Subject: Lifting help for our packing halls

Hello,

Our packers lift cartons all day between a roller conveyor and shelf trolleys, and their backs are paying for it. We need a floor-standing, hand-guided handling arm with a powered lift and a suction gripper. We want 20 a year for our halls, at no more than EUR 25,000 each.

Cartons weigh up to 20 kg. We can only get at one upright face, from 500 x 300 mm upwards, and they are up to 400 mm deep. The middle of the grip must go from 700 to 1,600 mm above the floor, at 250 mm/s. The arm should reach a carton face 1,800 mm from the centre of its base, through 270 degrees. Expect 300 cartons a shift, one shift a day, for five years, in cardboard dust.

Steering sideways must take less than 40 N at the handle. When let go on a level floor, the arm should stay put.

It must stand free, without floor bolts, on 900 x 900 mm, hoses and cords aside. The ceiling ducts hang at 2,500 mm. Our lifting gear takes 400 kg. Each place has a 230 V, 10 A socket and 6 bar air.

If power or air fails, the carton must stay held for at least 20 seconds, and the operator must be able to set it down. We want an emergency stop on the machine's body and another within 700 mm of the operator's hand.

Our own machine shop will build the arms in small lots. It can't mill anything longer than 1 m, and there is no money for moulds, patterns or dies.

Regards,
Head of packing operations

# The design

**What a carton held by its face does to the arm**

The deepest carton has its centre 200 mm ahead of the cups. Its 196 N then tips the gripper with 39 N m, so a rope hoist on a jib would let it hang crooked. The arm has to be rigid in tilt.

I draw the arm 2,005 mm long to the cups. The carton gives 196 N x 2.205 m = 433 N m at the column, and about 33 kg of arm brings this to roughly 800 N m. That moment sizes the column, the slewing bearing and the base.

**Lift at the column, swing in a level plane**

A parallel-link arm could lift at its shoulder, but its reach would change with height and its drive would carry the long lever. I put a vertical slide at the column instead. Every other working pivot is upright, so gravity does no work when the operator steers. Powered pivots would need motors, brakes and encoders at six axes. The 40 N limit doesn't call for them and the price speaks against them, so the lift has the only motor.

**Elbows that fold without stacking the links**

Stacked links can pass each other, but they add height and offset. Links at one level with a single pivot run into each other early. Each elbow therefore has two pivots, 95 mm apart, with ±80° at each. The wrist turns ±90°.

The links are 100 x 50 x 4 mm aluminium box. At link 2, 500 N m over a section modulus of 28.8 cm³ gives 17 MPa. Two such tubes form the first link, in a narrow V that passes either side of the lift screw.

Each pivot runs in two 32005 tapered roller bearings, 127 mm apart at mid-width. The first carries 500 / 0.127 = 3.9 kN on each. The upper pin is drawn in until the play is gone and then locked, so the machining tolerances don't set the preload.

At full load the column can lean about 9 mrad, which turns the first elbow with 500 x 0.009 = 4.5 N m. Each elbow pivot therefore has an acetal washer that drags at 24 mm radius under a 900 N spring. With friction near 0.25 that is 900 x 0.25 x 0.024 = 5.4 N m. A 300 N spring would give 1.8 N m and hold only about 4 mrad.

The wrist has the same washer. A carton centred 0.5 m ahead of it turns it with 196 x 0.5 x 0.009 = 0.88 N m, so a 300 N spring is enough there. One of 900 N would cost 5.4 / 0.3 = 18 N at the handle.

**A column that the shop can make**

Profile rails need a straight machined column over 1.5 m long, which the mill can't take. Four 30 mm hardened rods are bought as ground shafting, and only their ends are worked.

The eight ball bushings lie in two levels 179 mm apart. If the rods share evenly, each bushing carries 800 / 0.179 / 4 = 1.1 kN against a rating of 3.3 kN. A rod then sees up to 200 N m, or 75 MPa.

**Driving and holding the lift**

Carriage and arm weigh 470 N, so the full load is 666 N. The drive is limited to 850 N, with 1,000 N during ramps. A 25 mm ball screw of 20 mm lead turns at 750 rpm for 250 mm/s. At 90% efficiency, 850 N needs 3.0 N m at the screw. Through a 3:1 belt that is 1.0 N m at 2,250 rpm, and the 750 W servo motor gives 2.39 N m at up to 3,000 rpm. A motor in line under the screw would lengthen the housing; the belt sets it alongside.

Because a belt can part, the 8 N m brake and a second encoder sit on the screw itself. The load turns the screw with 666 x 0.020 / 2π = 2.1 N m.

The stroke of 1,150 mm ends 28.5 mm short of the buffers, which leaves room for a finger. With 25 mm more at each end, the ball nut at the bottom and two bushing housings at the top would close to 3.5 mm. The limit switches act at the ends of the stroke, and their plungers have 37 mm of travel to outlast a run into the buffers.

**Standing free**

The slewing ring is rated for 3,000 N m of tilting, and its 120 mm bore lets mains, earth, air and a signal lead through. Stops at ±150° keep those lines from winding up, so no rotary joint is needed.

The base is a 30 mm steel plate, 760 mm square, on a frame of the same thickness, with feet 666 mm apart. I check tipping at 300 kg. The weight behind the front feet gives 267 kg x 9.81 x 0.333 m = 870 N m, against about 630 N m in front, a ratio of 1.4.

If the empty cups catch on something fixed, about 370 N would lift the rear feet, and the drive could pull 850 - 470 = 380 N, or 530 N during a ramp. The tool plate is therefore a load cell, with each end on two 3 mm leaves, and is meant to stop a rise at 250 N, a rule that the model's boards don't have yet. The feet are hollow for M10 anchors if a user wants them.

**Grip, handle and loss of supply**

Four 100 mm cups at -60 kPa pull 1,880 N. At a friction of 0.5 they hold 940 N upright against 196 N. The tipping takes 39 / 0.172 = 227 N of the upper pair's 940 N pull. They cover 450 x 272 mm, which fits the smallest face.

The handle slides ±3 mm on a ball spline between springs, over a force sensor that sets the lift speed. It works only while the thumb holds an enabling switch.

The vacuum valve latches, so it needs no current to keep sucking. Two 5 l receivers behind a check valve feed the ejector if air fails. A capacitor supply can hold the brake open while the load sinks against the drive's dynamic brake: 1,150 mm at about 80 mm/s is 14 s.

**Twenty a year without tooling**

The large plates are laser-cut or flame-cut, then milled or drilled. The longest is the 760 mm base, within the mill's 1 m. Links and gripper bars are sawn from stock sections. Covers are bent sheet, which asks for bend radii and open edges. The elbow and wrist blocks are milled half their height from each side. One pivot plate serves eight places, and one circuit board serves both housing and gripper. The gripper's board box is printed in nylon powder, since a mould would never pay.

Rings, screw, bushings, motor, brake and most electric and vacuum parts are bought. Bearings, bushings and pivots are sealed against dust.

**Lines, assembly and service**

A coiled lead and a coiled air tube follow the carriage. Beyond it the lines run inside the tubes and cross each pivot near its axis, so their length hardly changes.

Base, ring and housing floor go together first, then the electrics. The lid comes down with screw, motor and brake already fitted. Rods, carriage and top plate follow, then the links from the column outwards, and last the gripper and the covers. The screw's top bearing is a slip fit behind a circlip, so the top plate lifts off without a puller. The motor leaves through a slot at the rear of its plate.

**Check against the brief**

- Payload 20 kg: to be tested; drive, brake, slewing ring and bushings have the capacity by the sums above.
- Speed 250 mm/s: met, 2,250 of 3,000 rpm.
- Reach 1,800 mm: met, 2,005 mm.
- Swing 270°: met, 300°.
- Grip height 700 to 1,600 mm: met, 641 to 1,791 mm.
- Carton face and depth: met at 450 x 272 mm and 400 mm; grip on porous board to be tested.
- Footprint 900 x 900 mm: met, 760 x 812 mm with the air unit.
- Height 2,500 mm: met, 2,162 mm at the raised handle.
- Mass 400 kg: met. The design figure is 300 kg; summing the parts gives nearer 340 kg, to be weighed with the wider feet but without the ballast.
- Standing free: not met. The working load stands with a ratio of 1.4, but that leaves only 870 - 630 = 240 N m, and about 140 N more at the cups tips the arm at full reach. A person hanging on the arm needs the anchors. As floor bolts are ruled out, the base needs feet set wider within the 900 mm square and loose ballast, added after lifting and worked out for a person's weight on the loaded arm. The column and slewing ring were sized for about 800 N m, so they and the arm must be checked for that weight too.
- Steering under 40 N: to be tested.
- Staying put: to be tested. At the full load's lean of about 9 mrad, the drag is 5.4 N m against 4.5 N m at the first elbow and 1.8 N m against 0.88 N m at the wrist; at the other elbow pivots the moment is smaller.
- Five years at 300 cartons: to be tested. On a 50 km rating the bushings reach 50 x (3.3 / 1.1)³ = 1,350 km, against roughly 0.6 km a shift and so at most 1,100 km, if they share evenly. Screw, belt and pivots still need their life sums.
- Cardboard dust: not shown. The model names no wipers for the ball nut and no filters for the housing's vents or the vacuum line; they must be added.
- Supply failure, 20 s: to be tested; the receivers are estimated at 30 s. Setting down takes up to 14 s, and the capacitor supply is to hold the brake open for 25 s.
- Emergency stops: met, one on the housing and one at most 570 mm from the top of the handle.
- 230 V, 10 A and 6 bar: met, 850 W.
- EUR 25,000: not costed; quotes and shop hours must be added up before release. One motor, stock sections and repeated parts serve it.

Some weak spots stay open. The same lean drops the cups about 18 mm at full reach and mid-height; if the packers can't place cartons with that, the rods must be thicker. The grip sits 300 mm above the middle of the cups, which puts the hand at 1,900 mm for a 1,600 mm grip, so the handle needs a lower mount. Near full fold the cross bar can touch the first link; turning the wrist avoids it in parking, but that link needs a bumper too.

The model that follows doesn't have the ballasted base yet. I won't release it for building before that is in and the column, slewing ring and arm are checked for a person's weight.

design.py (build123d, millimetres) builds the pieces and their assembly, and ends with product, the parts list, where each made piece names the folder of its shop programs. Part 1 of 5:

FILE: design.py
"""Hand-guided handling arm: a slewing rod column with a ball screw lift, three links on double-pivot elbows, and a suction gripper."""

import math
from functools import cache

from build123d import *


# Axes: each angle is a link's turn against the one before it
SLEW_ANGLE, ELBOW_1_ANGLES, ELBOW_2_ANGLES, WRIST_ANGLE = 10, (-20.5, 4), (37.5, -16.5), 7.5
ARM_Z, BOOM_REACH, ELBOW_PITCH, LINK_PITCH = 1000, 595, 95, 460
SLEW_SWING, ELBOW_SWING, WRIST_SWING, TILT_TRIM, GRIP_TRAVEL = 150, 80, 90, 5, 3
LIFT_RANGE = (-315, 835)  # Leaves 28.5 for a finger at the buffers

# Threads and holes
PITCH = {3: 0.5, 4: 0.7, 5: 0.8, 6: 1, 8: 1.25, 10: 1.5, 12: 1.75, 16: 2, 20: 2.5}
CLEAR = {3: 3.4, 4: 4.5, 5: 5.5, 6: 6.6, 8: 9, 10: 11, 12: 13.5}
G_QUARTER, G_EIGHTH = (13.157, 1.337), (9.728, 0.907)  # ISO 228 G1/4 and G1/8: diameter, pitch
GLAND_THREAD, GLAND_H, FINE_12, PANEL_THREAD = (12, 1.5), 22, (12, 1), (16, 1)
PANEL_HOLE, PANEL_FLAT, PANEL_DEPTH = 16.2, 7.3, 20  # IEC 60947-5-1 switches of 16 mm
DOWEL_D, DOWEL_L, DOWEL_PRESS, DOWEL_SLIP = 8, 28, 7.98, 8.05
LEAD_IN, STRETCH, SHEET = 0.5, 1, 2
FLATS, FLATS_L = 27, 20  # For a 27 mm spanner

# Base
BASE_W, BASE_R, BASE_T, BASE_TOP = 760, 45, 30, 170
WINDOW_W, WINDOW_R, BASE_GLAND_PITCH = 595, 120, 24
FOOT_PITCH, BUSH_D, BUSH_BODY_D, BUSH_PROUD, BUSH_MOUTH, BUSH_MOUTH_DEPTH = 666, 40, 48, 1, 24, 25
ANCHOR_HOLE = 11  # Through each foot, for an M10 floor anchor
INLET_AT, INLET_W, INLET_FLANGE, INLET_DROP, INLET_SCREW_X = (130, 372), 140, 40, 60, 50
MAINS_AT, MAINS_CUT, MAINS_SCREW_X, AIR_AT, STUD_AT = (-22, -36), (48, 28), 30, (45, -36), (22, -16)  # IEC 60320 C14 inlet
INLET_BOX, INLET_BOX_EAR, INLET_GLAND_X = (54, 34, 90), 9, 10
SERVICE_X, SERVICE_SIZE, SERVICE_DROP, SERVICE_SCREW_X, PORT_L = 270, (90, 40, 40), 13, 37, 10
PRESSURE_SWITCH_X, PRESSURE_SWITCH_D, PRESSURE_SWITCH_L = 26, 19, 42
RECEIVER_AT, RECEIVER_D, RECEIVER_L, RECEIVER_LUG_T, RECEIVER_LUGS, RECEIVER_PORT_Y = (205, -10), 120, 480, 5, (140, 190), 60
TAG_T, LOCK_WASHER_T = 1, 0.6
PEDESTAL_W, PEDESTAL_R, PLATE_T, PEDESTAL_PITCH, PEDESTAL_HOLE = 330, 45, 20, 270, 100
RING_OD, RING_RACE, RING_ID, RING_H, RING_RISE, RING_PCDS, REGISTER = 250, 185, 120, 30, 9, (225, 145), 2
STOP_R, STOP_POST_D, STOP_POST_H, STOP_POST_SINK, SLEW_BUFFER_D = 148, 24, 28, 11, 32

# Column: the arm points to -y
HOUSING = [(132, -142), (220, -32), (220, 22), (40, 180)]
COVER_Z, COVER_H, COVER_SCREW_Z, SEAM, SEAM_SCREW, PLATE_CORNER_R = 220, 266, (235, 478), 1, 14, 5
VENT_W, VENT_L, VENT_PITCH, VENT_COUNT, VENT_Z = 6, 50, 16, 8, (295, 425)
BUTTON_ALONG, BUTTON_Z = 28, (440, 395)  # Stop and reset button
FLOOR_Z, LID_Z, FLOOR_HOLE, POST_D, POST_STUD = 225, 470, 70, 30, 32
RODS = [(112, -86), (-112, -86), (58, 112), (-58, 112)]
ROD_D, ROD_SOCKET, ROD_PLAY = 30, 8, 0.03
TOP_Z, ROD_THREAD, ROD_TAPER, ROD_PIN_D, ROD_PIN_DEPTH, ROD_PIN_PCD, COLLAR_SPIGOT_D = 2054, 27, 2, 4, 10, 20, 38
COLLAR_W, COLLAR_R, COLLAR_T, COLLAR_D, COLLAR_H, COLLAR_PCD = 56, 8, 10, 44, 32, 60
SCREW_AT, SCREW_D, SCREW_LEAD, SCREW_STARTS = (0, -88), 25, 20, 2
BUFFER_D, BUFFER_H, BUFFER_SEAT = 60, 30, 3
COIL_AT, COIL_R, COIL_TURNS = (0, 138), 18, 35  # Both coils close to 420 and open to 1630
POT_D, POT_WALL, POT_GAP, POT_HOLE, POT_SUNK, POT_FUNNEL = 50, 2, 9, 50.3, 5, 60

# Lift drive
JOURNAL_D, SCREW_END_D, THRUST_OD, THRUST_W, LOCKNUT_H = 20, 15, 47, 14, 10  # two 7204 bearings, M20 x 1
BLOCK_D, BLOCK_H, BLOCK_PCD, BLOCK_LIP_D, SPIGOT_D, SPIGOT_H, LID_SCREW_HOLE = 80, 35, 66, 38, 56, 3, 36
DRIVE_PLATE, DRIVE_Z, DRIVE_T, STANDOFFS = [(72, -130), (72, 20), (37.5, 118)], 390, 10, [(58, -116), (-58, -116), (58, 15), (-58, 15)]
BELT_PITCH, BELT_W, BELT_T, MOTOR_TEETH, SCREW_TEETH, PULLEY_Z, PULLEY_W = 5, 16, 1.5, 20, 60, 402, 20
MOTOR_AT, MOTOR_W, MOTOR_L, MOTOR_PILOT, MOTOR_PCD, MOTOR_SHAFT, MOTOR_SHAFT_L, MOTOR_FLANGE = (0, 71.3), 80, 125, 70, 90, 19, 35, 8
TENSION, MOTOR_THROAT = (-4.5, 1.5), 44
PULLEY_HUB_D, PULLEY_SCREW_Z = 36, 25
BRAKE_D, BRAKE_H, BRAKE_PCD, BRAKE_HUB, KEY_L = 87, 40, 72, (10, 34), 20
CIRCLIP_T, CIRCLIP_GROOVE_D, CIRCLIP_GROOVE_W = 1, 14.3, 1.1  # DIN 471 for a 15 mm shaft
CIRCLIP_BACK, CIRCLIP_LUG_AT, CIRCLIP_LUG_D, CIRCLIP_EYE_D = 2.2, (-9, 2.3), 3.6, 1.7
ENCODER_D, ENCODER_H, ENCODER_DROP, ENCODER_PCD, ENCODER_EAR_T, ENCODER_HUB_D, ENCODER_SCREW_Z, STUB_D, STUB_L = 36, 35, 12, 46, 0.5, 16, -7, 8, 20
TOP_BEARING_OD, TOP_BEARING_W, CAP_D, CAP_PCD = 42, 12, 66, 54  # 6004 bearing
TOP_JOURNAL_L, TOP_JOURNAL_PLAY = 15, 0.02  # The screw's floating end, 20 g6
TOP_CLIP_T, TOP_CLIP_GROOVE_D, TOP_CLIP_GROOVE_W = 1.2, 19, 1.3  # DIN 471 for a 20 mm shaft
TOP_CLIP_BACK, TOP_CLIP_LUG_AT, TOP_CLIP_LUG_D, TOP_CLIP_EYE_D = 2.6, (-11.2, 2.5), 4, 2

# Electrics on the housing floor
SERVO_AT, SERVO_SIZE, EAR_L, EAR_T = (115, 10), (50, 120, 170), 12, 4
BACKUP_AT, BACKUP_SIZE = (171, -8), (50, 92, 130)
RAIL_AT, RAIL_L, ROW_AT, ROW_RAIL_L, RAIL_SCREW_END = (-125, 0), 140, (-52, -110), 92, 7  # EN 60715 rails, 35 x 7.5
SUPPLY_Y, RELAY_Y, BREAKER_Y, END_STOP_Y = -34, 19, 51, (63, 41.5)
SUPPLY_SIZE, RELAY_SIZE, BREAKER_SIZE, END_STOP_SIZE = (90, 52, 62), (99, 45, 114), (90, 18, 70), (45, 5, 32)
ROW_BLOCK, ROW_COUNT, ROW_ENTRIES = (54, 3.5, 32), 22, (-18, 10, 18)
BOARD_AT, BOARD_SIZE, BOARD_HOLES, BOARD_RISE = (45, -113), (100, 46, 1.6), (90, 36), 15
PLUGS = {"bus": (-40, -5.75), "bus out": (-32, -7), "alarm": (-40, 7), "handle": (40, 7), "load": (-31.5, 18), "coil": (40, -7), "enable": (32, -18), "inputs": (18, -18)}
EARTH_AT, CLIPS, CLIP_REACH = (-150, -75), [((-98, 100), 41), ((98, 100), -41)], 12
LEAD_CLIP_X, WIRE_CLIP_X, TWIST_TOP, TWIST_TURNS, TWIST_SWELL = 39, 30, 360, 2, 5

# Carriage
CARRIAGE = [(140, -132), (166, -92), (90, 140), (40, 180)]
CARRIAGE_T, CARRIAGE_GAP, CARRIAGE_COVER_H, CARRIAGE_POSTS, CARRIAGE_POST_D = 15, 99, 126, [(85, 30), (-85, 30)], 20
BUSHING_D, BUSHING_H, BUSHING_W, BUSHING_CORNER_D, BUSHING_T, BUSHING_PCD = 46, (64, 40), 58, 74, 10, 60
BUSHING_OD, BUSHING_L, BUSHING_SPIGOT, BUSHING_LIP = 40, 50, 14, 2  # KH3050 ball bushing in a 40 H7 seat
BUSHING_OVERSIZE = 0.04  # Of its free drawn shell, which takes its working size from the seat
NUT_D, NUT_L, NUT_FLANGE_D, NUT_FLANGE_T, NUT_FLATS, NUT_PCD = 40, 75, 62, 12, 48, 51  # DIN 69051 nut
SWITCH_POST_W, SWITCH_POST_H, SWITCH_POST_BORE, SWITCH_POST_SCREWS = 40, (59, 41), 14, [(13, 13), (-13, -13)]
SWITCH_PROUD, SWITCH_L, PLUNGER_TRAVEL = (97, 91), 113, 37  # The plungers outlast the buffers' squeeze
SWITCH_THREAD_L, SWITCH_NECK_D = 50, 10.6  # The nut passes over the neck
TERMINAL_AT, TERMINAL_SCREW_X, TERMINAL_H = (0, 62), 30, 22
COIL_HOLE, COIL_FUNNEL, COIL_TOP, COIL_CLIPS = 52, 58, 40, [(21, 91), (-6, 91)]

# Links
TUBE_W, TUBE_H, TUBE_WALL, TUBE_R, TUBE_SETBACK = 50, 100, 4, 5, 40
END_SCREWS, END_DOWELS = [(x, y) for x in (17, 60) for y in (13, -13)], [(12, 0), (66, 0)]
BOOM_ROOT, BOOM_L, BOOM_TOE, BOOM_SEAT_L = (49, -50), 500, 2.7, 84
BOOM_SCREWS, BOOM_DOWELS = [(30, 0), (73, 0)], [(12, 0), (52, 0)]
INSERT_L, BOOM_INSERT_L, INSERT_BORE, INSERT_EDGE, BOND_GAP, BOND_LINE, BOND_HOLE_X, BOND_HOLE_D = 78, 90, 32, 2, 0.5, 0.1, 41, 4
EYE_D, EYE_T, EYE_TAIL, EYE_NECK_R, EYE_CORNER_R, EYE_EDGE = 80, 25, 116, 12, 4, 1.5
BOOM_PLATE, BOOM_PLATE_R = [(-40, 20), (-14, 42), (135, 55)], 8
PIVOT_OD, PIVOT_ID, PIVOT_W, PIVOT_LIP, PIVOT_LIP_D = 47, 25, 15, 6, 42  # 32005 bearing and 25 x 42 seal
PIVOT_SEAT = PIVOT_OD - 0.04
GROOVE_R, GROOVE_W, GROOVE_DEPTH, GROOVE_SWEEP, DOWEL_PROUD = 32, 9.6, 10, 128, 17
STOP_PIN_L, STOP_PIN_DEPTH, CORD_D, ELBOW_CORD_L, WRIST_CORD_L = 36, 25, 10, 25, 19.5
DRAG_OD, DRAG_ID, DRAG_T, DRAG_PLAY, DRAG_KEY_D, WAVE_H = 52, 43, 4, 0.5, 8, 3
KNUCKLE_W, KNUCKLE_H, MOUTH_H, MOUTH_X, KNUCKLE_BORE, SET_SCREW_Z = 70, 96, 24, 14, 22, 38
PIN_HEAD_D, PIN_HEAD_T, PIN_L, PIN_TAKE_UP = 37, 4, 43, 2
WRIST_PIN_HEX, WRIST_PIN_HEX_H, WRIST_PIN_STUD, WRIST_PIN_BORE = 19, 8, 14, 6.5
PAD_X, PAD_SIZE, PAD_LIP, PAD_SCREW_Z, PAD_SINK = 314, (50, 20, 124), 8, 38, 4.5
SADDLE_X, SADDLE_W, SADDLE_T, SADDLE_DROP, SADDLE_SHELF = 398, 34, 4, 24, 58
HOOK_AT, HOOK_T, HOOK_FOOT, HOOK_SCREW_X = (398, 44), 20, (34, 16), 9
HOOK_KNEE, HOOK_KNEE_D, HOOK_L, HOOK_LEAN, HOOK_HEAD_D = (-16, 30), 18, 84, 52, 34
LOOP_X, LOOP_W, LOOP_PATH, LOOP_EYE, LOOP_EYE_Z = 46, 40, [(-22, 0), (26, 0), (26, 18)], (32, 5), 11
STOP_BUTTON_X, STOP_WINDOW, STOP_PLATE_W, STOP_PLATE_PITCH = 300, 50, 70, 56
BLANKING_SCREWS = [(163, 5), (332, 5)]

# Wrist and gripper: x from the wrist axis to the cups
YOKE_X, YOKE_W, YOKE_NECK_R, DROP_X, DROP_D = (40, 64), 84, 20, 51, 18
TILT_X, TOOL_Z, TILT_BOLT_D, TILT_HOLE, TILT_SPACER_D = 93, -10, 12, 12.5, 44
CHEEK, CHEEK_T, CHEEK_R, CHEEK_SCREWS, CHEEK_BLANK = [(-49, 52), (0, 52), (30, 13)], 12, 4, [(-39, 28), (-39, -28)], (-26, 0)
TONGUE_W, TOOL_X, TILT_WASHER_D, TILT_WASHER_T = 46, 160, 37, 3
TOOL_PCD, TOOL_DOWELS, TOOL_SCREW_SINK = 40, [(14, 0), (-14, 0)], 8
TOOL_PLATE_W, TOOL_PLATE_T, TOOL_SCREW_Y = 140, 20, 59
FLEXURE_X, FLEXURE_L, FLEXURE_T, FLEXURE_R, TOOL_RELIEF, GAUGE_SIZE = 36, 24, 3, 5, (100, 1), (20, 12, 2)
PROFILE, SLOT_W, SLOT_LIP, SLOT_ROOM, SLOT_DEPTH, PROFILE_CORE, PROFILE_EDGE = 40, 8, 4.5, 20, 12.25, 6.8, 2  # 40 series, slot 8
BAR_L, UPRIGHT_Y, UPRIGHT_Z, ANGLE_T, SLOT_SCREW_SINK = 570, 175, (-170, 80), 5, 11
CUP_D, CUP_H, CUP_Z = 100, 20, (42, -130)
HOLDER_T, HOLDER_ENDS, HOLDER_SCREW = 20, (-38, 22), -23
EJECTOR_Y, EJECTOR_SIZE, EJECTOR_SCREW_Y, TUBE_ELBOW_Y = 122, (25, 80, 40), 12, -235
TIE_W, TIE_T, TIE_HEAD, TIE_REACH, BAR_TIE_Y, UPRIGHT_TIE_Z = 4.8, 1.2, (6, 7, 4), 14, (-84, -204), (76, -84)
BOX_X, BOX_SIZE, BOX_WALL, BOX_LID_SCREWS, BOX_SCREW_X = 210, (128, 58, 36), 2.5, (115, 48), 25
BOX_BOSS, BOX_BOSS_H, BOX_GLAND_Y, BOX_GLAND_Z, SOCKET_DEPTH, TOOL_PLUG_L = 7, 9, 10, -24, 10, 48

# Handle
HANDLE_FOOT_W, HANDLE_FOOT_H, HANDLE_PILOT_D, HANDLE_PILOT_H = 44, 40, 20, 3
STEM_W, STEM_BASE_H, STEM_D, STEM_H, STEM_BORE, STEM_FLOOR, STEM_LEAD_Z = 40, 24, 36, 68, 26, 12, 32
GRIP_BUTTON_Z, GRIP_BUTTON_SEAT, GRIP_BUTTON_SINK = 45, 18, 2.5
CORE_FLANGE_D, CORE_FLANGE_T, CORE_D, CORE_H, CORE_SPIGOT, CORE_FLOOR, CORE_LEAD_Y = 30, 2, 22, 21, 14, 2, -8
SLEEVE_D, SLEEVE_FLANGE_D, SLEEVE_FLANGE_H, TRAVEL_SCREW_SINK, GRIP_D, GRIP_L = 28, 44, 15, 1.5, 34, 95
HANDLE_CAP_D, HANDLE_CAP_H, CAP_SPIGOT_D, CAP_SPIGOT_H, CAP_RELIEF = 32, 12, 24, 9, 0.5
SPLINE_D, SPLINE_BORE, SPLINE_NUT_D, SPLINE_NUT_L, SPLINE_KEYWAY = 10, 4, 21, 33, (3, 13, 1.5)  # Ball spline of size 10
SENSOR_H, SLEEVE_BORE, SHOULDER_BORE, SHOULDER_H, CLIP_WASHER_T, CLIP_GROOVE_D = 8, 23, 18, 5, 1, 8
SPRING_D, SPRING_WIRE, SPRING_COILS, SPRING_FITTED, SPRING_FREE = 15, 1.2, 2, 10, 15
GROMMET_D, GROMMET_L, GROMMET_LIP, SWITCH_PLUG_D, SWITCH_PLUG_H, SWITCH_PLUG_SUNK = 5.5, 4, 1, 10, 4, 3

# Sizes that follow from these
FRAME_Z = BASE_TOP - 2 * BASE_T
RING_Z = BASE_TOP + PLATE_T - REGISTER
FLOOR_TOP, LID_TOP = FLOOR_Z + PLATE_T, LID_Z + PLATE_T
ROD_L = TOP_Z - LID_TOP + 2 * ROD_SOCKET
THRUST_Z = LID_Z + SPIGOT_H - 2 * THRUST_W
SCREW_SHOULDER_Z, BRAKE_Z = THRUST_Z - LOCKNUT_H - 2, DRIVE_Z - BRAKE_H
CIRCLIP_Z = (PULLEY_Z - CIRCLIP_T, BRAKE_Z + BRAKE_HUB[1], BRAKE_Z + BRAKE_HUB[0] - CIRCLIP_T)
TOP_BEARING_Z = TOP_Z + (PLATE_T - TOP_JOURNAL_L) / 2
TOP_CLIP_Z, SCREW_TOP = TOP_BEARING_Z + TOP_BEARING_W, TOP_BEARING_Z + TOP_JOURNAL_L
CARRIAGE_TOP = CARRIAGE_GAP / 2 + CARRIAGE_T
LINK_L, KNUCKLE_GAP = LINK_PITCH - 2 * TUBE_SETBACK, (TUBE_H - KNUCKLE_H) / 2
INSERT_W, INSERT_H = (outside - 2 * (TUBE_WALL + BOND_GAP) for outside in (TUBE_W, TUBE_H))
PIN_SEAT, DRAG_DEPTH = PIN_L - PIVOT_W - PIVOT_LIP - KNUCKLE_GAP, WAVE_H + DRAG_T - KNUCKLE_GAP
TONGUE_HEEL = (TILT_X - YOKE_X[1] - TONGUE_W / 2 * math.sin(math.radians(TILT_TRIM))) / math.cos(math.radians(TILT_TRIM))
BAR_X = TOOL_X + TOOL_PLATE_T + PROFILE / 2
UPRIGHT_X = BAR_X + PROFILE
CUP_X = UPRIGHT_X + PROFILE / 2 + HOLDER_T
POT_L = LID_TOP - POT_SUNK - FLOOR_TOP - POT_GAP
RECEIVER_DROP = RECEIVER_LUG_T + RECEIVER_D / 2
SLEEVE_Z, SLEEVE_L = CORE_FLANGE_T + GRIP_TRAVEL, SLEEVE_FLANGE_H + GRIP_L + CAP_SPIGOT_H - CAP_RELIEF
SPLINE_NUT_Z = CORE_H + SENSOR_H + SPRING_FITTED
CLIP_Z = SPLINE_NUT_Z + SPLINE_NUT_L + SPRING_FITTED + CLIP_WASHER_T
SPLINE_TOP, SHOULDER_Z = CLIP_Z + 3, SPLINE_NUT_Z + SPLINE_NUT_L - SLEEVE_Z
KEYWAY_Z = SHOULDER_Z - (SPLINE_NUT_L - SPLINE_KEYWAY[1] + SPLINE_KEYWAY[0]) / 2

UP, DOWN = (Align.CENTER, Align.CENTER, Align.MIN), (Align.CENTER, Align.CENTER, Align.MAX)
FLIP, ROLL, ONE = Rot(180, 0, 0), Rot(0, 180, 0), [(0, 0)]


# Patterns

def polar(radius, angle, centre=(0, 0)):
    return centre[0] + radius * math.cos(math.radians(angle)), centre[1] + radius * math.sin(math.radians(angle))


def circle_of(pcd, count, start=0, centres=ONE):
    return [polar(pcd / 2, start + 360 * k / count, centre) for centre in centres for k in range(count)]


def corners_of(width, depth):
    return [(x * width / 2, y * depth / 2) for x, y in ((1, 1), (-1, 1), (-1, -1), (1, -1))]


def both_sides(half):
    """An outline that is symmetric about y, from its right half."""
    return half + [(-x, y) for x, y in reversed(half)]


def both_halves(half):
    """An outline that is symmetric about x, from its upper half."""
    return [(x, -y) for x, y in half] + half[::-1]


def inset(points, by, closed=True):
    """The corners of a path moved to its left."""
    points = [Vector(*p) for p in points]
    lefts = [Vector(0, 0, 1).cross((b - a).normalized()) for a, b in zip(points, points[1:] + points[:1])]
    pairs = zip(lefts[-1:] + lefts, lefts) if closed else zip(lefts[:1] + lefts[:-1], lefts[:-1] + lefts[-2:-1])
    return [tuple(p + (a + b) * (by / (1 + a.dot(b))))[:2] for p, (a, b) in zip(points, pairs)]


def wall(a, b, along, z):
    """The upright face over the side a to b of an outline, at a distance along it (back from b if negative)."""
    way = (Vector(*b) - Vector(*a)).normalized()
    return Plane(Vector(*(a if along >= 0 else b), z) + way * along, x_dir=way, z_dir=way.cross(Vector(0, 0, 1)))


def cover_paths(half):
    """The outside of the front and of the rear cover round a faceted outline."""
    ring = both_sides(half)
    paths = ring[-2:] + ring[:2], ring[1:-1]
    return [[tuple(wall(*p[:2], SEAM, 0).origin)[:2], *p[1:-1], tuple(wall(*p[-2:], -SEAM, 0).origin)[:2]] for p in paths]


def cover_seats(path, heights):
    """A cover's screws: at both seams and in the middle."""
    a, b = path[len(path) // 2 - 1], path[len(path) // 2]
    return [seat for z in heights for seat in (wall(*path[:2], SEAM_SCREW, z), wall(a, b, math.dist(a, b) / 2, z), wall(*path[-2:], -SEAM_SCREW, z))]


def vents(path):
    return [wall(a, b, math.dist(a, b) / 2 + (k - (VENT_COUNT - 1) / 2) * VENT_PITCH, z - COVER_Z)
            for a, b in (path[1:3], path[3:5]) for k in range(VENT_COUNT) for z in VENT_Z]


def on_boom(spots):
    """Spots of the two boom tubes, measured from their roots, as they lie on the carriage."""
    return [tuple((tube * Pos(*spot)).position)[:2] for tube in BOOM_TUBES for spot in spots]


def from_far_end(spots, length):
    return [(length - x, y) for x, y in spots]


def on_tail(spots):
    return [(TUBE_SETBACK + x, y) for x, y in spots]


def rail_screws(length):
    return [(0, hand * (length / 2 - RAIL_SCREW_END)) for hand in (1, -1)]


def on_boom_plate(spots):
    return [(BOOM_REACH + y, -x) for x, y in on_boom(from_far_end(spots, BOOM_L))]


BOOM_TUBES = [Pos(hand * BOOM_ROOT[0], BOOM_ROOT[1]) * Rot(0, 0, -90 - hand * BOOM_TOE) for hand in (1, -1)]
HOUSING_COVERS, CARRIAGE_COVERS = cover_paths(HOUSING), cover_paths(CARRIAGE)
CARRIAGE_SCREW_Z = CARRIAGE_TOP - CARRIAGE_T / 2
FEET, PEDESTAL_BOLTS = corners_of(FOOT_PITCH, FOOT_PITCH), corners_of(PEDESTAL_PITCH, PEDESTAL_PITCH)
BASE_GLANDS = corners_of(BASE_GLAND_PITCH, BASE_GLAND_PITCH)
LEAD_CLIPS, WIRE_CLIPS = (both_sides([(x, way * BASE_GLAND_PITCH / 2 - CLIP_REACH)]) for x, way in ((LEAD_CLIP_X, -1), (WIRE_CLIP_X, 1)))
RECEIVER_SCREWS = [(hand * (RECEIVER_AT[0] + x), hand * (RECEIVER_AT[1] + y)) for hand in (1, -1) for x, y in corners_of(*RECEIVER_LUGS)]
INLET_SCREWS = [(hand * INLET_SCREW_X, -INLET_FLANGE / 2) for hand in (1, -1)]
MAINS_SCREWS, INLET_GLANDS, SERVICE_SCREWS = ([(x, 0), (-x, 0)] for x in (MAINS_SCREW_X, INLET_GLAND_X, SERVICE_SCREW_X))
OUTER_RING_SCREWS, INNER_RING_SCREWS = (circle_of(pcd, 8, 22.5) for pcd in RING_PCDS)
SLEW_STOP_GAP = 2 * math.degrees(math.asin((STOP_POST_D + SLEW_BUFFER_D) / 4 / STOP_R))
SLEW_BUFFERS = [polar(STOP_R, 90 + hand * (180 - SLEW_SWING - SLEW_STOP_GAP)) for hand in (1, -1)]
COLLAR_SCREWS, BUSHING_SCREWS = circle_of(COLLAR_PCD, 4, 0, RODS), circle_of(BUSHING_PCD, 4, 45, RODS)
BLOCK_SCREWS, BRAKE_SCREWS, CAP_SCREWS = circle_of(BLOCK_PCD, 4, 45, [SCREW_AT]), circle_of(BRAKE_PCD, 3, 90, [SCREW_AT]), circle_of(CAP_PCD, 3, 90, [SCREW_AT])
MOTOR_SCREWS, TOOL_SCREWS = circle_of(MOTOR_PCD, 4, 45, [MOTOR_AT]), circle_of(TOOL_PCD, 4, 45)
NUT_SCREWS = [polar(NUT_PCD / 2, angle, SCREW_AT) for angle in (0, 45, 135, 180, 225, 315)]
EAR_SCREWS = [(x, y + hand * (size[1] + EAR_L) / 2) for (x, y), size in ((SERVO_AT, SERVO_SIZE), (BACKUP_AT, BACKUP_SIZE)) for hand in (1, -1)]
RAIL_SCREWS = [(RAIL_AT[0], RAIL_AT[1] + y) for _, y in rail_screws(RAIL_L)] + [(ROW_AT[0] + x, ROW_AT[1]) for _, x in rail_screws(ROW_RAIL_L)]
ENCODER_SCREWS, FLEXURES = circle_of(ENCODER_PCD, 2), both_sides([(FLEXURE_X, 0)])
BOARD_POSTS = [(BOARD_AT[0] + x, BOARD_AT[1] + y) for x, y in corners_of(*BOARD_HOLES)]
TERMINAL_SCREWS = [(TERMINAL_AT[0] + hand * TERMINAL_SCREW_X, TERMINAL_AT[1]) for hand in (1, -1)]
ELBOW_PIVOTS, ELBOW_STOP_PINS = [(0, 0), (ELBOW_PITCH, 0)], [(GROOVE_R, 0), (ELBOW_PITCH - GROOVE_R, 0)]
DRAG_KEY_Y, STOP_PLATE_SCREWS = (DRAG_ID - DRAG_PLAY) / 2, corners_of(STOP_PLATE_PITCH, STOP_PLATE_PITCH)
SADDLE_SIDE = EYE_EDGE - TUBE_W / 2 - 2 * SADDLE_T
SADDLE_PATH = [(SADDLE_SHELF, SADDLE_T), (SADDLE_SIDE, SADDLE_T), (SADDLE_SIDE, -SADDLE_DROP)]
SADDLE_SCREWS = [(LINK_PITCH - SADDLE_X - x, y) for x, y in on_tail(END_SCREWS[:2])]
LOOP_SCREWS = [(x - LOOP_X, y) for x, y in on_tail(END_SCREWS[:2])]
HOOK_SCREWS = [(hand * HOOK_SCREW_X, HOOK_AT[1]) for hand in (1, -1)]
INLET_PATH = [(0, -INLET_DROP), (0, 0), (-INLET_FLANGE, 0)]


# Features: each cuts into the piece being built, from a face toward its back

def level(z):
    return Plane.XY.offset(z)


def under(z):
    """The face at z seen from below, with x turned round, so that patterns symmetric about y keep their places."""
    return Plane((0, 0, z), x_dir=(-1, 0, 0), z_dir=(0, 0, -1))


def side(y, z=0):
    """The face at y that looks away from the middle, with its x along the piece's x."""
    return Plane((0, y, z), x_dir=(1, 0, 0), z_dir=(0, math.copysign(1, y), 0))


def end(x, way=1, z=0):
    return Plane((x, 0, z), x_dir=(0, 1, 0), z_dir=(way, 0, 0))


def core_drill(d, pitch):
    return round(math.floor((d - pitch) * 10 + 0.5) / 10, 1)


def hole(face, spots, d, depth):
    with Locations(*[face.location * Pos(*spot) for spot in spots]):
        Cylinder(d / 2, depth, align=DOWN, mode=Mode.SUBTRACT)


def sink(face, spots, d, top):
    """A 90 degree countersink from diameter top down to d."""
    with Locations(*[face.location * Pos(*spot) for spot in spots]):
        Cone(d / 2, top / 2, (top - d) / 2, align=DOWN, mode=Mode.SUBTRACT)


def seat(face, spots, d, depth):
    """A fitted bore with its lead-in."""
    hole(face, spots, d, depth)
    sink(face, spots, d, d + 2 * LEAD_IN)


def dowel_hole(face, spots, depth, d=DOWEL_PRESS):
    seat(face, spots, d, depth)
    hole(face, spots, DOWEL_D - 0.2, depth + 1)


def tapped(face, spots, thread, depth):
    """A blind thread, drilled two pitches deeper."""
    d, pitch = thread if isinstance(thread, tuple) else (thread, PITCH[thread])
    hole(face, spots, d, depth)
    hole(face, spots, core_drill(d, pitch), depth + 2 * pitch)


def countersunk(face, spots, d, depth):
    """For an ISO 10642 screw."""
    hole(face, spots, CLEAR[d], depth)
    sink(face, spots, CLEAR[d], 2.24 * d)


def counterbored(face, spots, d, depth, sunk):
    hole(face, spots, CLEAR[d], depth)
    hole(face, spots, {4: 8, 6: 11, 8: 15, 10: 18}[d], sunk)


def panel_hole(face):
    """For a panel switch, with the flat that keeps it from turning."""
    with BuildSketch(face, mode=Mode.PRIVATE) as keyed:
        Circle(PANEL_HOLE / 2)
        with Locations((0, PANEL_FLAT + 0.1)):
            Rectangle(PANEL_HOLE, PANEL_HOLE, align=(Align.CENTER, Align.MIN), mode=Mode.SUBTRACT)
    extrude(keyed.sketch, amount=-SHEET, mode=Mode.SUBTRACT)


def rounded_outline(points, radius):
    with BuildSketch() as outline:
        Polygon(*points, align=None)
        fillet(outline.vertices(), radius)
    return outline.sketch


def faceted_plate(half):
    return rounded_outline(inset(both_sides(half), SHEET), PLATE_CORNER_R)


def bent_section(path, thick=SHEET):
    """Sheet on the left of a path, bent at its corners to an inner radius of its thickness."""
    inner = inset(path, thick, closed=False)
    with BuildSketch() as strip:
        Polygon(*path, *inner[::-1], align=None)
        for points, radius in ((path, 2 * thick), (inner, thick)):
            fillet([v for v in strip.vertices() if any(math.dist(p, (v.X, v.Y)) < 0.01 for p in points[1:-1])], radius)
    return strip.sketch


def half_section(*points):
    """The section of a turned piece, from (diameter, z) corners."""
    with BuildSketch(Plane.XZ) as section:
        Polygon(*[(d / 2, z) for d, z in points], align=None)
    return section.sketch


def cover_threads(covers, z):
    for face in (face for path in covers for face in cover_seats(path, [z])):
        tapped(face.offset(-SHEET), ONE, 5, 10)


# Base

def make_base_plate():
    with BuildPart() as plate:
        with BuildSketch():
            RectangleRounded(BASE_W, BASE_W, BASE_R)
        extrude(amount=BASE_T)
        seat(under(0), FEET, BUSH_D, BASE_T)
        hole(under(0), PEDESTAL_BOLTS, 12, BASE_T)
        hole(level(BASE_T), BASE_GLANDS, GLAND_THREAD[0], BASE_T)
        tapped(under(0), [(-x, y) for x, y in RECEIVER_SCREWS], 6, 13)
    return plate.part


def make_base_frame():
    with BuildPart() as frame:
        with BuildSketch():
            RectangleRounded(BASE_W, BASE_W, BASE_R)
            RectangleRounded(WINDOW_W, WINDOW_W, WINDOW_R, mode=Mode.SUBTRACT)
        extrude(amount=BASE_T)
        hole(under(0), FEET, BUSH_BODY_D + 6, BASE_T)
        tapped(under(0), [(-INLET_AT[0] - x, INLET_AT[1] + y) for x, y in INLET_SCREWS], 6, 12)
        tapped(side(BASE_W / 2, BASE_T / 2), [(SERVICE_X + x, y) for x, y in SERVICE_SCREWS], 5, 12)
    return frame.part


def make_foot_bush():
    top, pressed = 2 * BASE_T + BUSH_PROUD, BUSH_D + 0.07
    with BuildPart() as bush:
        revolve(half_section((0, 0), (BUSH_BODY_D - 2, 0), (BUSH_BODY_D, 1), (BUSH_BODY_D, BASE_T), (pressed, BASE_T), (pressed, top - 1), (pressed - 2, top), (0, top)))
        hole(level(top), ONE, BUSH_MOUTH, BUSH_MOUTH_DEPTH)
        hole(level(top), ONE, 20, top)
    return bush.part


def make_inlet_bracket():
    with BuildPart() as bracket:
        extrude(Plane.YZ * bent_section(INLET_PATH), amount=INLET_W / 2, both=True)
        hole(level(0), INLET_SCREWS, CLEAR[6], SHEET)
        with BuildSketch(Plane.XZ):
            with Locations(MAINS_AT):
                RectangleRounded(*MAINS_CUT, 1)
                with Locations(*MAINS_SCREWS):
                    Circle(CLEAR[3] / 2)
            with Locations(AIR_AT):
                Circle(12.5 / 2)
            with Locations(STUD_AT):
                Circle(CLEAR[5] / 2)
        extrude(amount=SHEET, mode=Mode.SUBTRACT)
    return bracket.part


def make_inlet_box():
    """Shuts in the inlet's terminals; z = 0 lies on the back of the bracket."""
    width, height, length = INLET_BOX
    with BuildPart() as box:
        with BuildSketch():
            RectangleRounded(width, height, 3)
            RectangleRounded(2 * MAINS_SCREW_X + INLET_BOX_EAR, INLET_BOX_EAR, 3)
        extrude(amount=-length)
        Box(width - 2 * BOX_WALL, height - 2 * BOX_WALL, length - BOX_WALL, align=DOWN, mode=Mode.SUBTRACT)
        hole(level(0), MAINS_SCREWS, 2.3, 10)
        hole(under(-length), INLET_GLANDS, GLAND_THREAD[0] + 0.4, BOX_WALL)
    return box.part


def make_pedestal():
    with BuildPart() as pedestal:
        with BuildSketch():
            RectangleRounded(PEDESTAL_W, PEDESTAL_W, PEDESTAL_R)
            Circle(PEDESTAL_HOLE / 2, mode=Mode.SUBTRACT)
        extrude(amount=PLATE_T)
        top = level(PLATE_T)
        hole(top, ONE, RING_OD + 0.1, REGISTER)
        hole(top, OUTER_RING_SCREWS + [(0, -STOP_R)], 10, PLATE_T)
        hole(top, PEDESTAL_BOLTS, CLEAR[12], PLATE_T)
    return pedestal.part


def sleeve(d, bore, length):
    with BuildPart() as ring:
        Cylinder(d / 2, length, align=UP)
        hole(level(length), ONE, bore, length)
    return ring.part


def make_stop_post():
    with BuildPart() as post:
        Cylinder(STOP_POST_D / 2, STOP_POST_H, align=UP)
        counterbored(level(STOP_POST_H), ONE, 10, STOP_POST_H, STOP_POST_SINK)
    return post.part


# Column

def make_housing_floor():
    with BuildPart() as floor:
        extrude(faceted_plate(HOUSING), amount=PLATE_T)
        top, bottom = level(PLATE_T), under(0)
        hole(top, ONE, FLOOR_HOLE, PLATE_T)
        hole(bottom, ONE, RING_RACE + 0.1, REGISTER)
        hole(top, INNER_RING_SCREWS, CLEAR[10], PLATE_T)
        countersunk(bottom, RODS, 12, PLATE_T)
        hole(bottom, SLEW_BUFFERS, 10, PLATE_T)
        tapped(top, EAR_SCREWS + RAIL_SCREWS + [EARTH_AT] + [at for at, _ in CLIPS], 5, 11)
        tapped(top, BOARD_POSTS, 3, 8)
        cover_threads(HOUSING_COVERS, COVER_SCREW_Z[0] - FLOOR_Z)
    return floor.part


def make_housing_post():
    height = LID_Z - FLOOR_TOP
    with BuildPart() as post:
        revolve(half_section((0, 0), (POST_D - 1, 0), (POST_D, 0.5), (POST_D, height - 0.5), (POST_D - 1, height), (12, height),
                             (12, height + POST_STUD - 1.5), (9, height + POST_STUD), (0, height + POST_STUD)))
        tapped(under(0), ONE, 12, 24)
        with Locations(side(FLATS / 2, height / 2), side(-FLATS / 2, height / 2)):
            Box(FLATS, FLATS_L, FLATS, align=UP, mode=Mode.SUBTRACT)
    return post.part


def rod_seats(face):
    seat(face, RODS, COLLAR_SPIGOT_D, ROD_SOCKET)
    hole(face, RODS, CLEAR[12], PLATE_T)
    hole(face, COLLAR_SCREWS, 6, PLATE_T)


def make_housing_lid():
    with BuildPart() as lid:
        extrude(faceted_plate(HOUSING), amount=PLATE_T)
        top, bottom = level(PLATE_T), under(0)
        rod_seats(top)
        hole(top, [COIL_AT], POT_HOLE, PLATE_T)
        sink(top, [COIL_AT], POT_HOLE, POT_FUNNEL)
        hole(top, [SCREW_AT], LID_SCREW_HOLE, PLATE_T)
        hole(top, [SCREW_AT], BUFFER_D - STRETCH, BUFFER_SEAT)
        seat(bottom, [SCREW_AT], SPIGOT_D, SPIGOT_H)
        tapped(bottom, BLOCK_SCREWS + STANDOFFS, 6, 12)
        cover_threads(HOUSING_COVERS, COVER_SCREW_Z[1] - LID_Z)
        # The rear thread runs on to the coil pot, whose set screw lies behind the cover's screw
        hole(side(HOUSING[-1][1], COVER_SCREW_Z[1] - LID_Z), ONE, 5, HOUSING[-1][1] - COIL_AT[1])
    return lid.part


def make_coil_pot():
    """Hangs in the lid on the tip of a set screw, and lifts out along the coil to let the motor pass."""
    with BuildPart() as pot:
        Cylinder(POT_D / 2, POT_L, align=UP)
        hole(level(POT_L), ONE, POT_D - 2 * POT_WALL, POT_L)
        sink(level(POT_L), ONE, POT_D - 2 * POT_WALL, POT_D - 2 * LEAD_IN)
        hole(side(POT_D / 2, COVER_SCREW_Z[1] - FLOOR_TOP - POT_GAP), ONE, 5.1, POT_D / 2)
    return pot.part


def make_top_plate():
    with BuildPart() as plate:
        extrude(faceted_plate(CARRIAGE), amount=PLATE_T)
        top = level(PLATE_T)
        rod_seats(under(0))
        seat(top, [SCREW_AT], TOP_BEARING_OD, PLATE_T)
        tapped(top, CAP_SCREWS, 4, 10)
    return plate.part


def make_bearing_cap():
    with BuildPart() as cap:
        Cylinder(CAP_D / 2, SHEET, align=UP)
        hole(level(SHEET), circle_of(CAP_PCD, 3, 90), CLEAR[4], SHEET)
    return cap.part


def make_housing_front_cover():
    with BuildPart() as cover:
        extrude(bent_section(HOUSING_COVERS[0]), amount=COVER_H)
        for face in cover_seats(HOUSING_COVERS[0], [z - COVER_Z for z in COVER_SCREW_Z]):
            hole(face, ONE, CLEAR[5], SHEET)
    return cover.part


def make_housing_rear_cover():
    with BuildPart() as cover:
        extrude(bent_section(HOUSING_COVERS[1]), amount=COVER_H)
        for face in cover_seats(HOUSING_COVERS[1], [z - COVER_Z for z in COVER_SCREW_Z]):
            hole(face, ONE, CLEAR[5], SHEET)
        with BuildSketch(*vents(HOUSING_COVERS[1])):
            SlotOverall(VENT_L, VENT_W, rotation=90)
        extrude(amount=-SHEET, mode=Mode.SUBTRACT)
        for z in BUTTON_Z:
            panel_hole(wall(*HOUSING[1:3], BUTTON_ALONG, z - COVER_Z))
    return cover.part


def make_guide_rod():
    """Both ends seat, and are ground square to one length. The bushings' seals slip on over the taper at the top, and nothing breaks the running surface."""
    tip = ROD_D - 2 * LEAD_IN
    with BuildPart() as rod:
        revolve(half_section((0, 0), (tip, 0), (ROD_D, LEAD_IN), (ROD_D, ROD_L - ROD_TAPER), (tip, ROD_L), (0, ROD_L)))
        for face in (under(0), level(ROD_L)):
            tapped(face, ONE, 12, ROD_THREAD)
        hole(level(ROD_L), circle_of(ROD_PIN_PCD, 4), ROD_PIN_D, ROD_PIN_DEPTH)  # In the soft core, for the four-pin socket that tightens the rod
        with Locations(level(ROD_L - ROD_PIN_DEPTH)), PolarLocations(ROD_PIN_PCD / 2, 4):
            Cone(0, ROD_PIN_D / 2, 0.3 * ROD_PIN_D, align=DOWN, mode=Mode.SUBTRACT)
    return rod.part


def make_rod_collar():
    spigot, foot = COLLAR_SPIGOT_D - ROD_PLAY, LEAD_IN - ROD_SOCKET
    with BuildPart() as collar:
        with BuildSketch():
            RectangleRounded(COLLAR_W, COLLAR_W, COLLAR_R)
        extrude(amount=COLLAR_T)
        Cylinder(COLLAR_D / 2, COLLAR_H, align=UP)
        Cylinder(spigot / 2, -foot, align=DOWN)
        seat(level(COLLAR_H), ONE, ROD_D + ROD_PLAY, COLLAR_H - foot)
        sink(under(foot), ONE, ROD_D + ROD_PLAY, ROD_D + ROD_PLAY + 2 * LEAD_IN)
        hole(level(COLLAR_T), circle_of(COLLAR_PCD, 4, 45), CLEAR[6], COLLAR_T)
    return collar.part

def make_bearing_block():
    """The face stands 0.3 off the lid, so that the screws clamp the bearings."""
    top, face, spigot = BLOCK_H + SPIGOT_H - 0.5, BLOCK_H - 0.3, SPIGOT_D - 0.04
    with BuildPart() as block:
        revolve(half_section((0, 0), (BLOCK_D - 1, 0), (BLOCK_D, 0.5), (BLOCK_D, face - 0.5), (BLOCK_D - 1, face), (spigot, face),
                             (spigot, top - 0.5), (spigot - 1, top), (0, top)))
        seat(level(top), ONE, THRUST_OD, 2 * THRUST_W - 0.5)
        hole(under(0), ONE, BLOCK_LIP_D, BLOCK_H)
        hole(under(0), circle_of(BLOCK_PCD, 4, 45), CLEAR[6], BLOCK_H)
    return block.part


def make_drive_plate():
    """The motor slides in its slots to tension the belt, and leaves with its pulley through the throat at the back."""
    slack, taut = TENSION
    with BuildPart() as plate:
        extrude(rounded_outline(both_sides(DRIVE_PLATE), PLATE_CORNER_R), amount=DRIVE_T)
        with BuildSketch(Pos(0, (slack + taut) / 2)):
            with Locations(MOTOR_AT):
                SlotCenterToCenter(taut - slack, MOTOR_PILOT + 0.5, rotation=90)
                Rectangle(MOTOR_THROAT, MOTOR_W, align=(Align.CENTER, Align.MIN))
            with Locations(*MOTOR_SCREWS):
                SlotCenterToCenter(taut - slack, CLEAR[6], rotation=90)
        extrude(amount=DRIVE_T, mode=Mode.SUBTRACT)
        top = level(DRIVE_T)
        hole(top, [SCREW_AT], 24, DRIVE_T)
        hole(top, STANDOFFS, CLEAR[6], DRIVE_T)
        hole(top, BRAKE_SCREWS, 4, DRIVE_T)
        hole(top, LEAD_CLIPS + WIRE_CLIPS, 5, DRIVE_T)
    return plate.part


def make_io_board():
    with BuildPart() as board:
        with BuildSketch():
            RectangleRounded(*BOARD_SIZE[:2], 2)
        extrude(amount=BOARD_SIZE[2])
        hole(under(0), corners_of(*BOARD_HOLES), 3.2, BOARD_SIZE[2])
    return board.part


# Carriage: both plates have their outer face on top

def carriage_plate_features():
    extrude(faceted_plate(CARRIAGE), amount=CARRIAGE_T)
    outer = level(CARRIAGE_T)
    seat(outer, RODS, BUSHING_D, CARRIAGE_T)
    hole(outer, [SCREW_AT], ROD_D + 3, CARRIAGE_T)
    hole(outer, BUSHING_SCREWS, 6, CARRIAGE_T)
    hole(outer, on_boom(END_SCREWS) + CARRIAGE_POSTS, CLEAR[8], CARRIAGE_T)
    hole(outer, ONE, SWITCH_POST_BORE, CARRIAGE_T)
    hole(outer, SWITCH_POST_SCREWS, CLEAR[6], CARRIAGE_T)
    dowel_hole(under(0), on_boom(END_DOWELS), DOWEL_L - DOWEL_PROUD)
    cover_threads(CARRIAGE_COVERS, CARRIAGE_T / 2)


def make_carriage_top_plate():
    with BuildPart() as plate:
        carriage_plate_features()
        tapped(Plane.XY.rotated((180, 0, 0)), [(x, -y) for x, y in COIL_CLIPS], 5, 10)
    return plate.part


def make_carriage_bottom_plate():
    with BuildPart() as plate:
        carriage_plate_features()
        outer = level(CARRIAGE_T)
        hole(outer, NUT_SCREWS, 6, CARRIAGE_T)
        hole(outer, [COIL_AT], COIL_HOLE, CARRIAGE_T)
        sink(outer, [COIL_AT], COIL_HOLE, COIL_FUNNEL)
        hole(outer, TERMINAL_SCREWS, 5, CARRIAGE_T)
    return plate.part


def make_carriage_post():
    with BuildPart() as post:
        Cylinder(CARRIAGE_POST_D / 2, CARRIAGE_GAP, align=UP)
        for face in (under(0), level(CARRIAGE_GAP)):
            tapped(face, ONE, 8, 23)
    return post.part


def bushing_housing(height):
    """z = 0 lies on the plate, in whose bore the spigot sits. The ball bushing is pressed in from there, up to the lip."""
    spigot = BUSHING_D - ROD_PLAY
    with BuildPart() as housing:
        with BuildSketch():
            Rectangle(BUSHING_W, BUSHING_W)
            Circle(BUSHING_CORNER_D / 2, mode=Mode.INTERSECT)
        extrude(amount=BUSHING_T)
        revolve(half_section((0, -BUSHING_SPIGOT), (spigot - 1, -BUSHING_SPIGOT), (spigot, 0.5 - BUSHING_SPIGOT), (spigot, 0), (BUSHING_D, 0),
                             (BUSHING_D, height - 1), (BUSHING_D - 2, height), (0, height)))
        seat(under(-BUSHING_SPIGOT), ONE, BUSHING_OD, BUSHING_SPIGOT + height - BUSHING_LIP)
        hole(level(height), ONE, ROD_D + 3, BUSHING_LIP)
        hole(level(BUSHING_T), circle_of(BUSHING_PCD, 4, 45), CLEAR[6], BUSHING_T)
    return housing.part


def make_upper_bushing_housing():
    return bushing_housing(BUSHING_H[0])


def make_lower_bushing_housing():
    """Short, so that over 50 mm stay free for a finger above the rod collars at the bottom of the stroke."""
    return bushing_housing(BUSHING_H[1])


def switch_post(height):
    with BuildPart() as post:
        Box(SWITCH_POST_W, SWITCH_POST_W, height, align=UP)
        hole(level(height), ONE, FINE_12[0], height)
        hole(under(0), ONE, SWITCH_POST_BORE, height - 18)
        tapped(under(0), [(-x, y) for x, y in SWITCH_POST_SCREWS], 6, 12)
    return post.part


def make_switch_post():
    return switch_post(SWITCH_POST_H[0])


def make_lower_switch_post():
    """Leaves still more room for a finger above the lid."""
    return switch_post(SWITCH_POST_H[1])


def boom_notches():
    """The middle and the size of each notch that a boom tube passes."""
    x = BOOM_ROOT[0] - (BOOM_ROOT[1] - CARRIAGE[0][1]) * math.tan(math.radians(BOOM_TOE))
    return [x, -x], TUBE_W + 2, (CARRIAGE_COVER_H + TUBE_H) / 2 + 1


def make_carriage_front_cover():
    middles, width, height = boom_notches()
    with BuildPart() as cover:
        extrude(bent_section(CARRIAGE_COVERS[0]), amount=CARRIAGE_COVER_H)
        for face in cover_seats(CARRIAGE_COVERS[0], [CARRIAGE_COVER_H / 2 + way * CARRIAGE_SCREW_Z for way in (-1, 1)]):
            hole(face, ONE, CLEAR[5], SHEET)
        with BuildSketch(side(CARRIAGE[0][1])):
            with Locations(*[(x, 0) for x in middles]):
                RectangleRounded(width, 2 * height, TUBE_R)
        extrude(amount=-SHEET, mode=Mode.SUBTRACT)
    return cover.part


def make_carriage_rear_cover():
    with BuildPart() as cover:
        extrude(bent_section(CARRIAGE_COVERS[1]), amount=CARRIAGE_COVER_H)
        for face in cover_seats(CARRIAGE_COVERS[1], [CARRIAGE_COVER_H / 2 + way * CARRIAGE_SCREW_Z for way in (-1, 1)]):
            hole(face, ONE, CLEAR[5], SHEET)
    return cover.part


# Links

def tube_features(length, far_screws, far_dowels, root_h=TUBE_H):
    """The dowel holes of both ends are reamed in one holding, so that the tube is the jig in which its inserts are bonded."""
    with BuildSketch(Plane.YZ, mode=Mode.PRIVATE) as section:
        RectangleRounded(TUBE_W, TUBE_H, TUBE_R)
        RectangleRounded(TUBE_W - 2 * TUBE_WALL, TUBE_H - 2 * TUBE_WALL, TUBE_R - TUBE_WALL, mode=Mode.SUBTRACT)
    extrude(section.sketch, amount=length)
    for face in (level(TUBE_H / 2), Plane.XY.rotated((180, 0, 0)).offset(TUBE_H / 2)):
        hole(face, END_SCREWS + from_far_end(far_screws, length), CLEAR[8], TUBE_WALL)
        seat(face.offset((root_h - TUBE_H) / 2), END_DOWELS, DOWEL_SLIP, TUBE_WALL)
        seat(face, from_far_end(far_dowels, length), DOWEL_SLIP, TUBE_WALL)
        hole(face, [(BOND_HOLE_X, 0), (length - BOND_HOLE_X, 0)], BOND_HOLE_D, TUBE_WALL)  # The epoxy goes in here


def make_boom_tube():
    """The root is faced to the length of the carriage posts, so that both carriage plates lie flat."""
    with BuildPart() as tube:
        tube_features(BOOM_L, BOOM_SCREWS, BOOM_DOWELS, CARRIAGE_GAP)
        with Locations(*[(BOOM_SEAT_L / 2, 0, way * (CARRIAGE_GAP + TUBE_WALL) / 2) for way in (1, -1)]):
            Box(BOOM_SEAT_L, TUBE_W, TUBE_WALL, mode=Mode.SUBTRACT)
    return tube.part


def make_middle_tube():
    with BuildPart() as tube:
        tube_features(LINK_L, END_SCREWS, END_DOWELS)
        hole(side(-TUBE_W / 2), [(PAD_X - TUBE_SETBACK, z) for z in (PAD_SCREW_Z, -PAD_SCREW_Z)], 4, TUBE_WALL)
    return tube.part


def make_outer_tube():
    with BuildPart() as tube:
        tube_features(LINK_L, END_SCREWS, END_DOWELS)
        hole(side(TUBE_W / 2), [(STOP_BUTTON_X - TUBE_SETBACK, 0)], STOP_WINDOW, TUBE_WALL)
        hole(side(TUBE_W / 2), [(STOP_BUTTON_X - TUBE_SETBACK + x, z) for x, z in STOP_PLATE_SCREWS], 4, TUBE_WALL)
        hole(side(-TUBE_W / 2), [(x - TUBE_SETBACK, z) for x, z in BLANKING_SCREWS], 4, TUBE_WALL)
    return tube.part


def make_stop_plate():
    """Carries the stop button, and covers the window through which the arm's lines are drawn in."""
    with BuildPart() as plate:
        with BuildSketch():
            RectangleRounded(STOP_PLATE_W, STOP_PLATE_W, 6)
        extrude(amount=SHEET)
        panel_hole(level(SHEET))
        hole(level(SHEET), STOP_PLATE_SCREWS, CLEAR[4], SHEET)
    return plate.part


def tube_insert(length, screws, dowels):
    """Bonded on four waxed setting pins through the tube's reamed holes, and drawn down on the lower wall. Filled epoxy is injected into what the extrusion leaves above and beside it."""
    with BuildPart() as insert:
        Box(length, INSERT_W, INSERT_H, align=(Align.MIN, Align.CENTER, Align.CENTER))
        chamfer(insert.edges().filter_by(Plane.XY), INSERT_EDGE)
        hole(end(length), ONE, INSERT_BORE, length)
        for mouth_ in (end(length), end(0, -1)):  # So that the lines don't chafe
            sink(mouth_, ONE, INSERT_BORE, INSERT_BORE + 2 * INSERT_EDGE)
        for face in (level(INSERT_H / 2), Plane.XY.rotated((180, 0, 0)).offset(INSERT_H / 2)):
            tapped(face, screws, 8, 19)
            dowel_hole(face, dowels, DOWEL_PROUD - TUBE_WALL + 1, DOWEL_SLIP)
    return insert.part


def make_link_insert():
    return tube_insert(INSERT_L, END_SCREWS, END_DOWELS)


def make_boom_insert():
    return tube_insert(BOOM_INSERT_L, BOOM_SCREWS, BOOM_DOWELS)


def eye_features(plate, outline, screws, dowels):
    """A pivot plate: z = 0 lies on the tube, and the tail points to +x."""
    extrude(outline, amount=EYE_T)
    chamfer(plate.edges().group_by(Axis.Z)[-1], EYE_EDGE)
    top = level(EYE_T)
    seat(top, ONE, PIVOT_SEAT, EYE_T - PIVOT_LIP)
    seat(under(0), ONE, PIVOT_LIP_D, PIVOT_LIP)
    hole(top, screws, CLEAR[8], EYE_T)
    dowel_hole(Plane.XY.rotated((180, 0, 0)), dowels, DOWEL_L - DOWEL_PROUD)
    with BuildSketch(mode=Mode.PRIVATE) as groove:
        SlotArc(Edge.make_circle(GROOVE_R, start_angle=180 - GROOVE_SWEEP, end_angle=180 + GROOVE_SWEEP), GROOVE_W)
    extrude(groove.sketch, amount=GROOVE_DEPTH, dir=(0, 0, 1), mode=Mode.SUBTRACT)


def link_plate_outline():
    with BuildSketch() as outline:
        Circle(EYE_D / 2)
        Rectangle(EYE_TAIL, TUBE_W, align=(Align.MIN, Align.CENTER))
        fillet(outline.vertices().filter_by_position(Axis.X, 1, EYE_D / 2), EYE_NECK_R)
        fillet(outline.vertices().group_by(Axis.X)[-1], EYE_CORNER_R)
    return outline.sketch


def make_link_plate():
    with BuildPart() as plate:
        eye_features(plate, link_plate_outline(), on_tail(END_SCREWS), on_tail(END_DOWELS))
    return plate.part


def make_boom_plate():
    with BuildPart() as plate:
        eye_features(plate, rounded_outline(both_halves(BOOM_PLATE), BOOM_PLATE_R), on_boom_plate(BOOM_SCREWS), on_boom_plate(BOOM_DOWELS))
    return plate.part


KNUCKLE_FACES = [level(KNUCKLE_H / 2), Plane.XY.rotated((180, 0, 0)).offset(KNUCKLE_H / 2)]
# The lower pin of a pivot is screwed home on the floor of its seat. The upper one has room under it:
# it is drawn in until both bearings run without play, and then locked by the set screw in the flank
PIN_SEATS = (PIN_SEAT + PIN_TAKE_UP, PIN_SEAT)


def mouth(x, way):
    """The open jaw in which the lines cross a pivot at x."""
    with Locations((x + way * (MOUTH_X - KNUCKLE_W / 2), 0, 0)):
        Box(KNUCKLE_W, KNUCKLE_W, MOUTH_H, mode=Mode.SUBTRACT)


def make_elbow_block():
    bottom = KNUCKLE_FACES[1]
    with BuildPart() as block:
        with BuildSketch():
            with Locations((ELBOW_PITCH / 2, 0)):
                SlotCenterToCenter(ELBOW_PITCH, KNUCKLE_W)
        extrude(amount=KNUCKLE_H / 2, both=True)
        mouth(0, 1)
        mouth(ELBOW_PITCH, -1)
        hole(end(ELBOW_PITCH), ONE, KNUCKLE_BORE, ELBOW_PITCH)
        for face, depth in zip(KNUCKLE_FACES, PIN_SEATS):
            seat(face, ELBOW_PIVOTS, PIVOT_ID, depth)
            hole(face, ELBOW_PIVOTS, 8, KNUCKLE_H / 2)
            dowel_hole(face, ELBOW_STOP_PINS, STOP_PIN_DEPTH)
        hole(side(-KNUCKLE_W / 2, SET_SCREW_Z), ELBOW_PIVOTS, 6, KNUCKLE_W / 2)
        with BuildSketch(bottom):  # Rooms for the drag washers and their springs
            with Locations(*ELBOW_PIVOTS):
                Circle((DRAG_OD + DRAG_PLAY) / 2)
                Circle((DRAG_ID - DRAG_PLAY) / 2, mode=Mode.SUBTRACT)
        extrude(amount=-DRAG_DEPTH, mode=Mode.SUBTRACT)
        hole(bottom, [(x, DRAG_KEY_Y) for x, _ in ELBOW_PIVOTS], DRAG_KEY_D, DRAG_DEPTH)
    return block.part


def make_drag_washer():
    with BuildPart() as washer:
        with BuildSketch():
            Circle(DRAG_OD / 2)
            Circle(DRAG_ID / 2, mode=Mode.SUBTRACT)
            with Locations((0, DRAG_KEY_Y)):
                Circle(DRAG_KEY_D / 2 - 0.15)
        extrude(amount=DRAG_T)
    return washer.part


def pin_section(tip):
    """Head, bearing seat and shank of a pivot pin, from the top of the head down to its tip."""
    shank = PIVOT_ID - 0.03
    return [(0, PIN_HEAD_T), (PIN_HEAD_D - 1, PIN_HEAD_T), (PIN_HEAD_D, PIN_HEAD_T - 0.5), (PIN_HEAD_D, 0.5), (PIN_HEAD_D - 1, 0), (PIVOT_ID, 0), (PIVOT_ID, -PIVOT_W),
            (shank, -PIVOT_W - 1), (shank, 1 - PIN_L), (shank - 2, -PIN_L), *tip]


def make_pivot_pin():
    with BuildPart() as pin:
        revolve(half_section(*pin_section([(0, -PIN_L)])))
        countersunk(level(PIN_HEAD_T), ONE, 8, PIN_HEAD_T + PIN_L)
    return pin.part


def make_wrist_pin():
    top, tip = PIN_HEAD_T + WRIST_PIN_HEX_H, -PIN_L - WRIST_PIN_STUD
    with BuildPart() as pin:
        revolve(half_section(*pin_section([(10.4, -PIN_L), (10.4, -PIN_L - 3), (12, -PIN_L - 3), (12, tip + 1), (10, tip), (0, tip)])))
        with BuildSketch(level(PIN_HEAD_T)):
            RegularPolygon(WRIST_PIN_HEX / 2, 6, major_radius=False)
        extrude(amount=WRIST_PIN_HEX_H)
        tapped(level(top), ONE, FINE_12, 14)
        hole(level(top), ONE, WRIST_PIN_BORE, top - tip)
    return pin.part
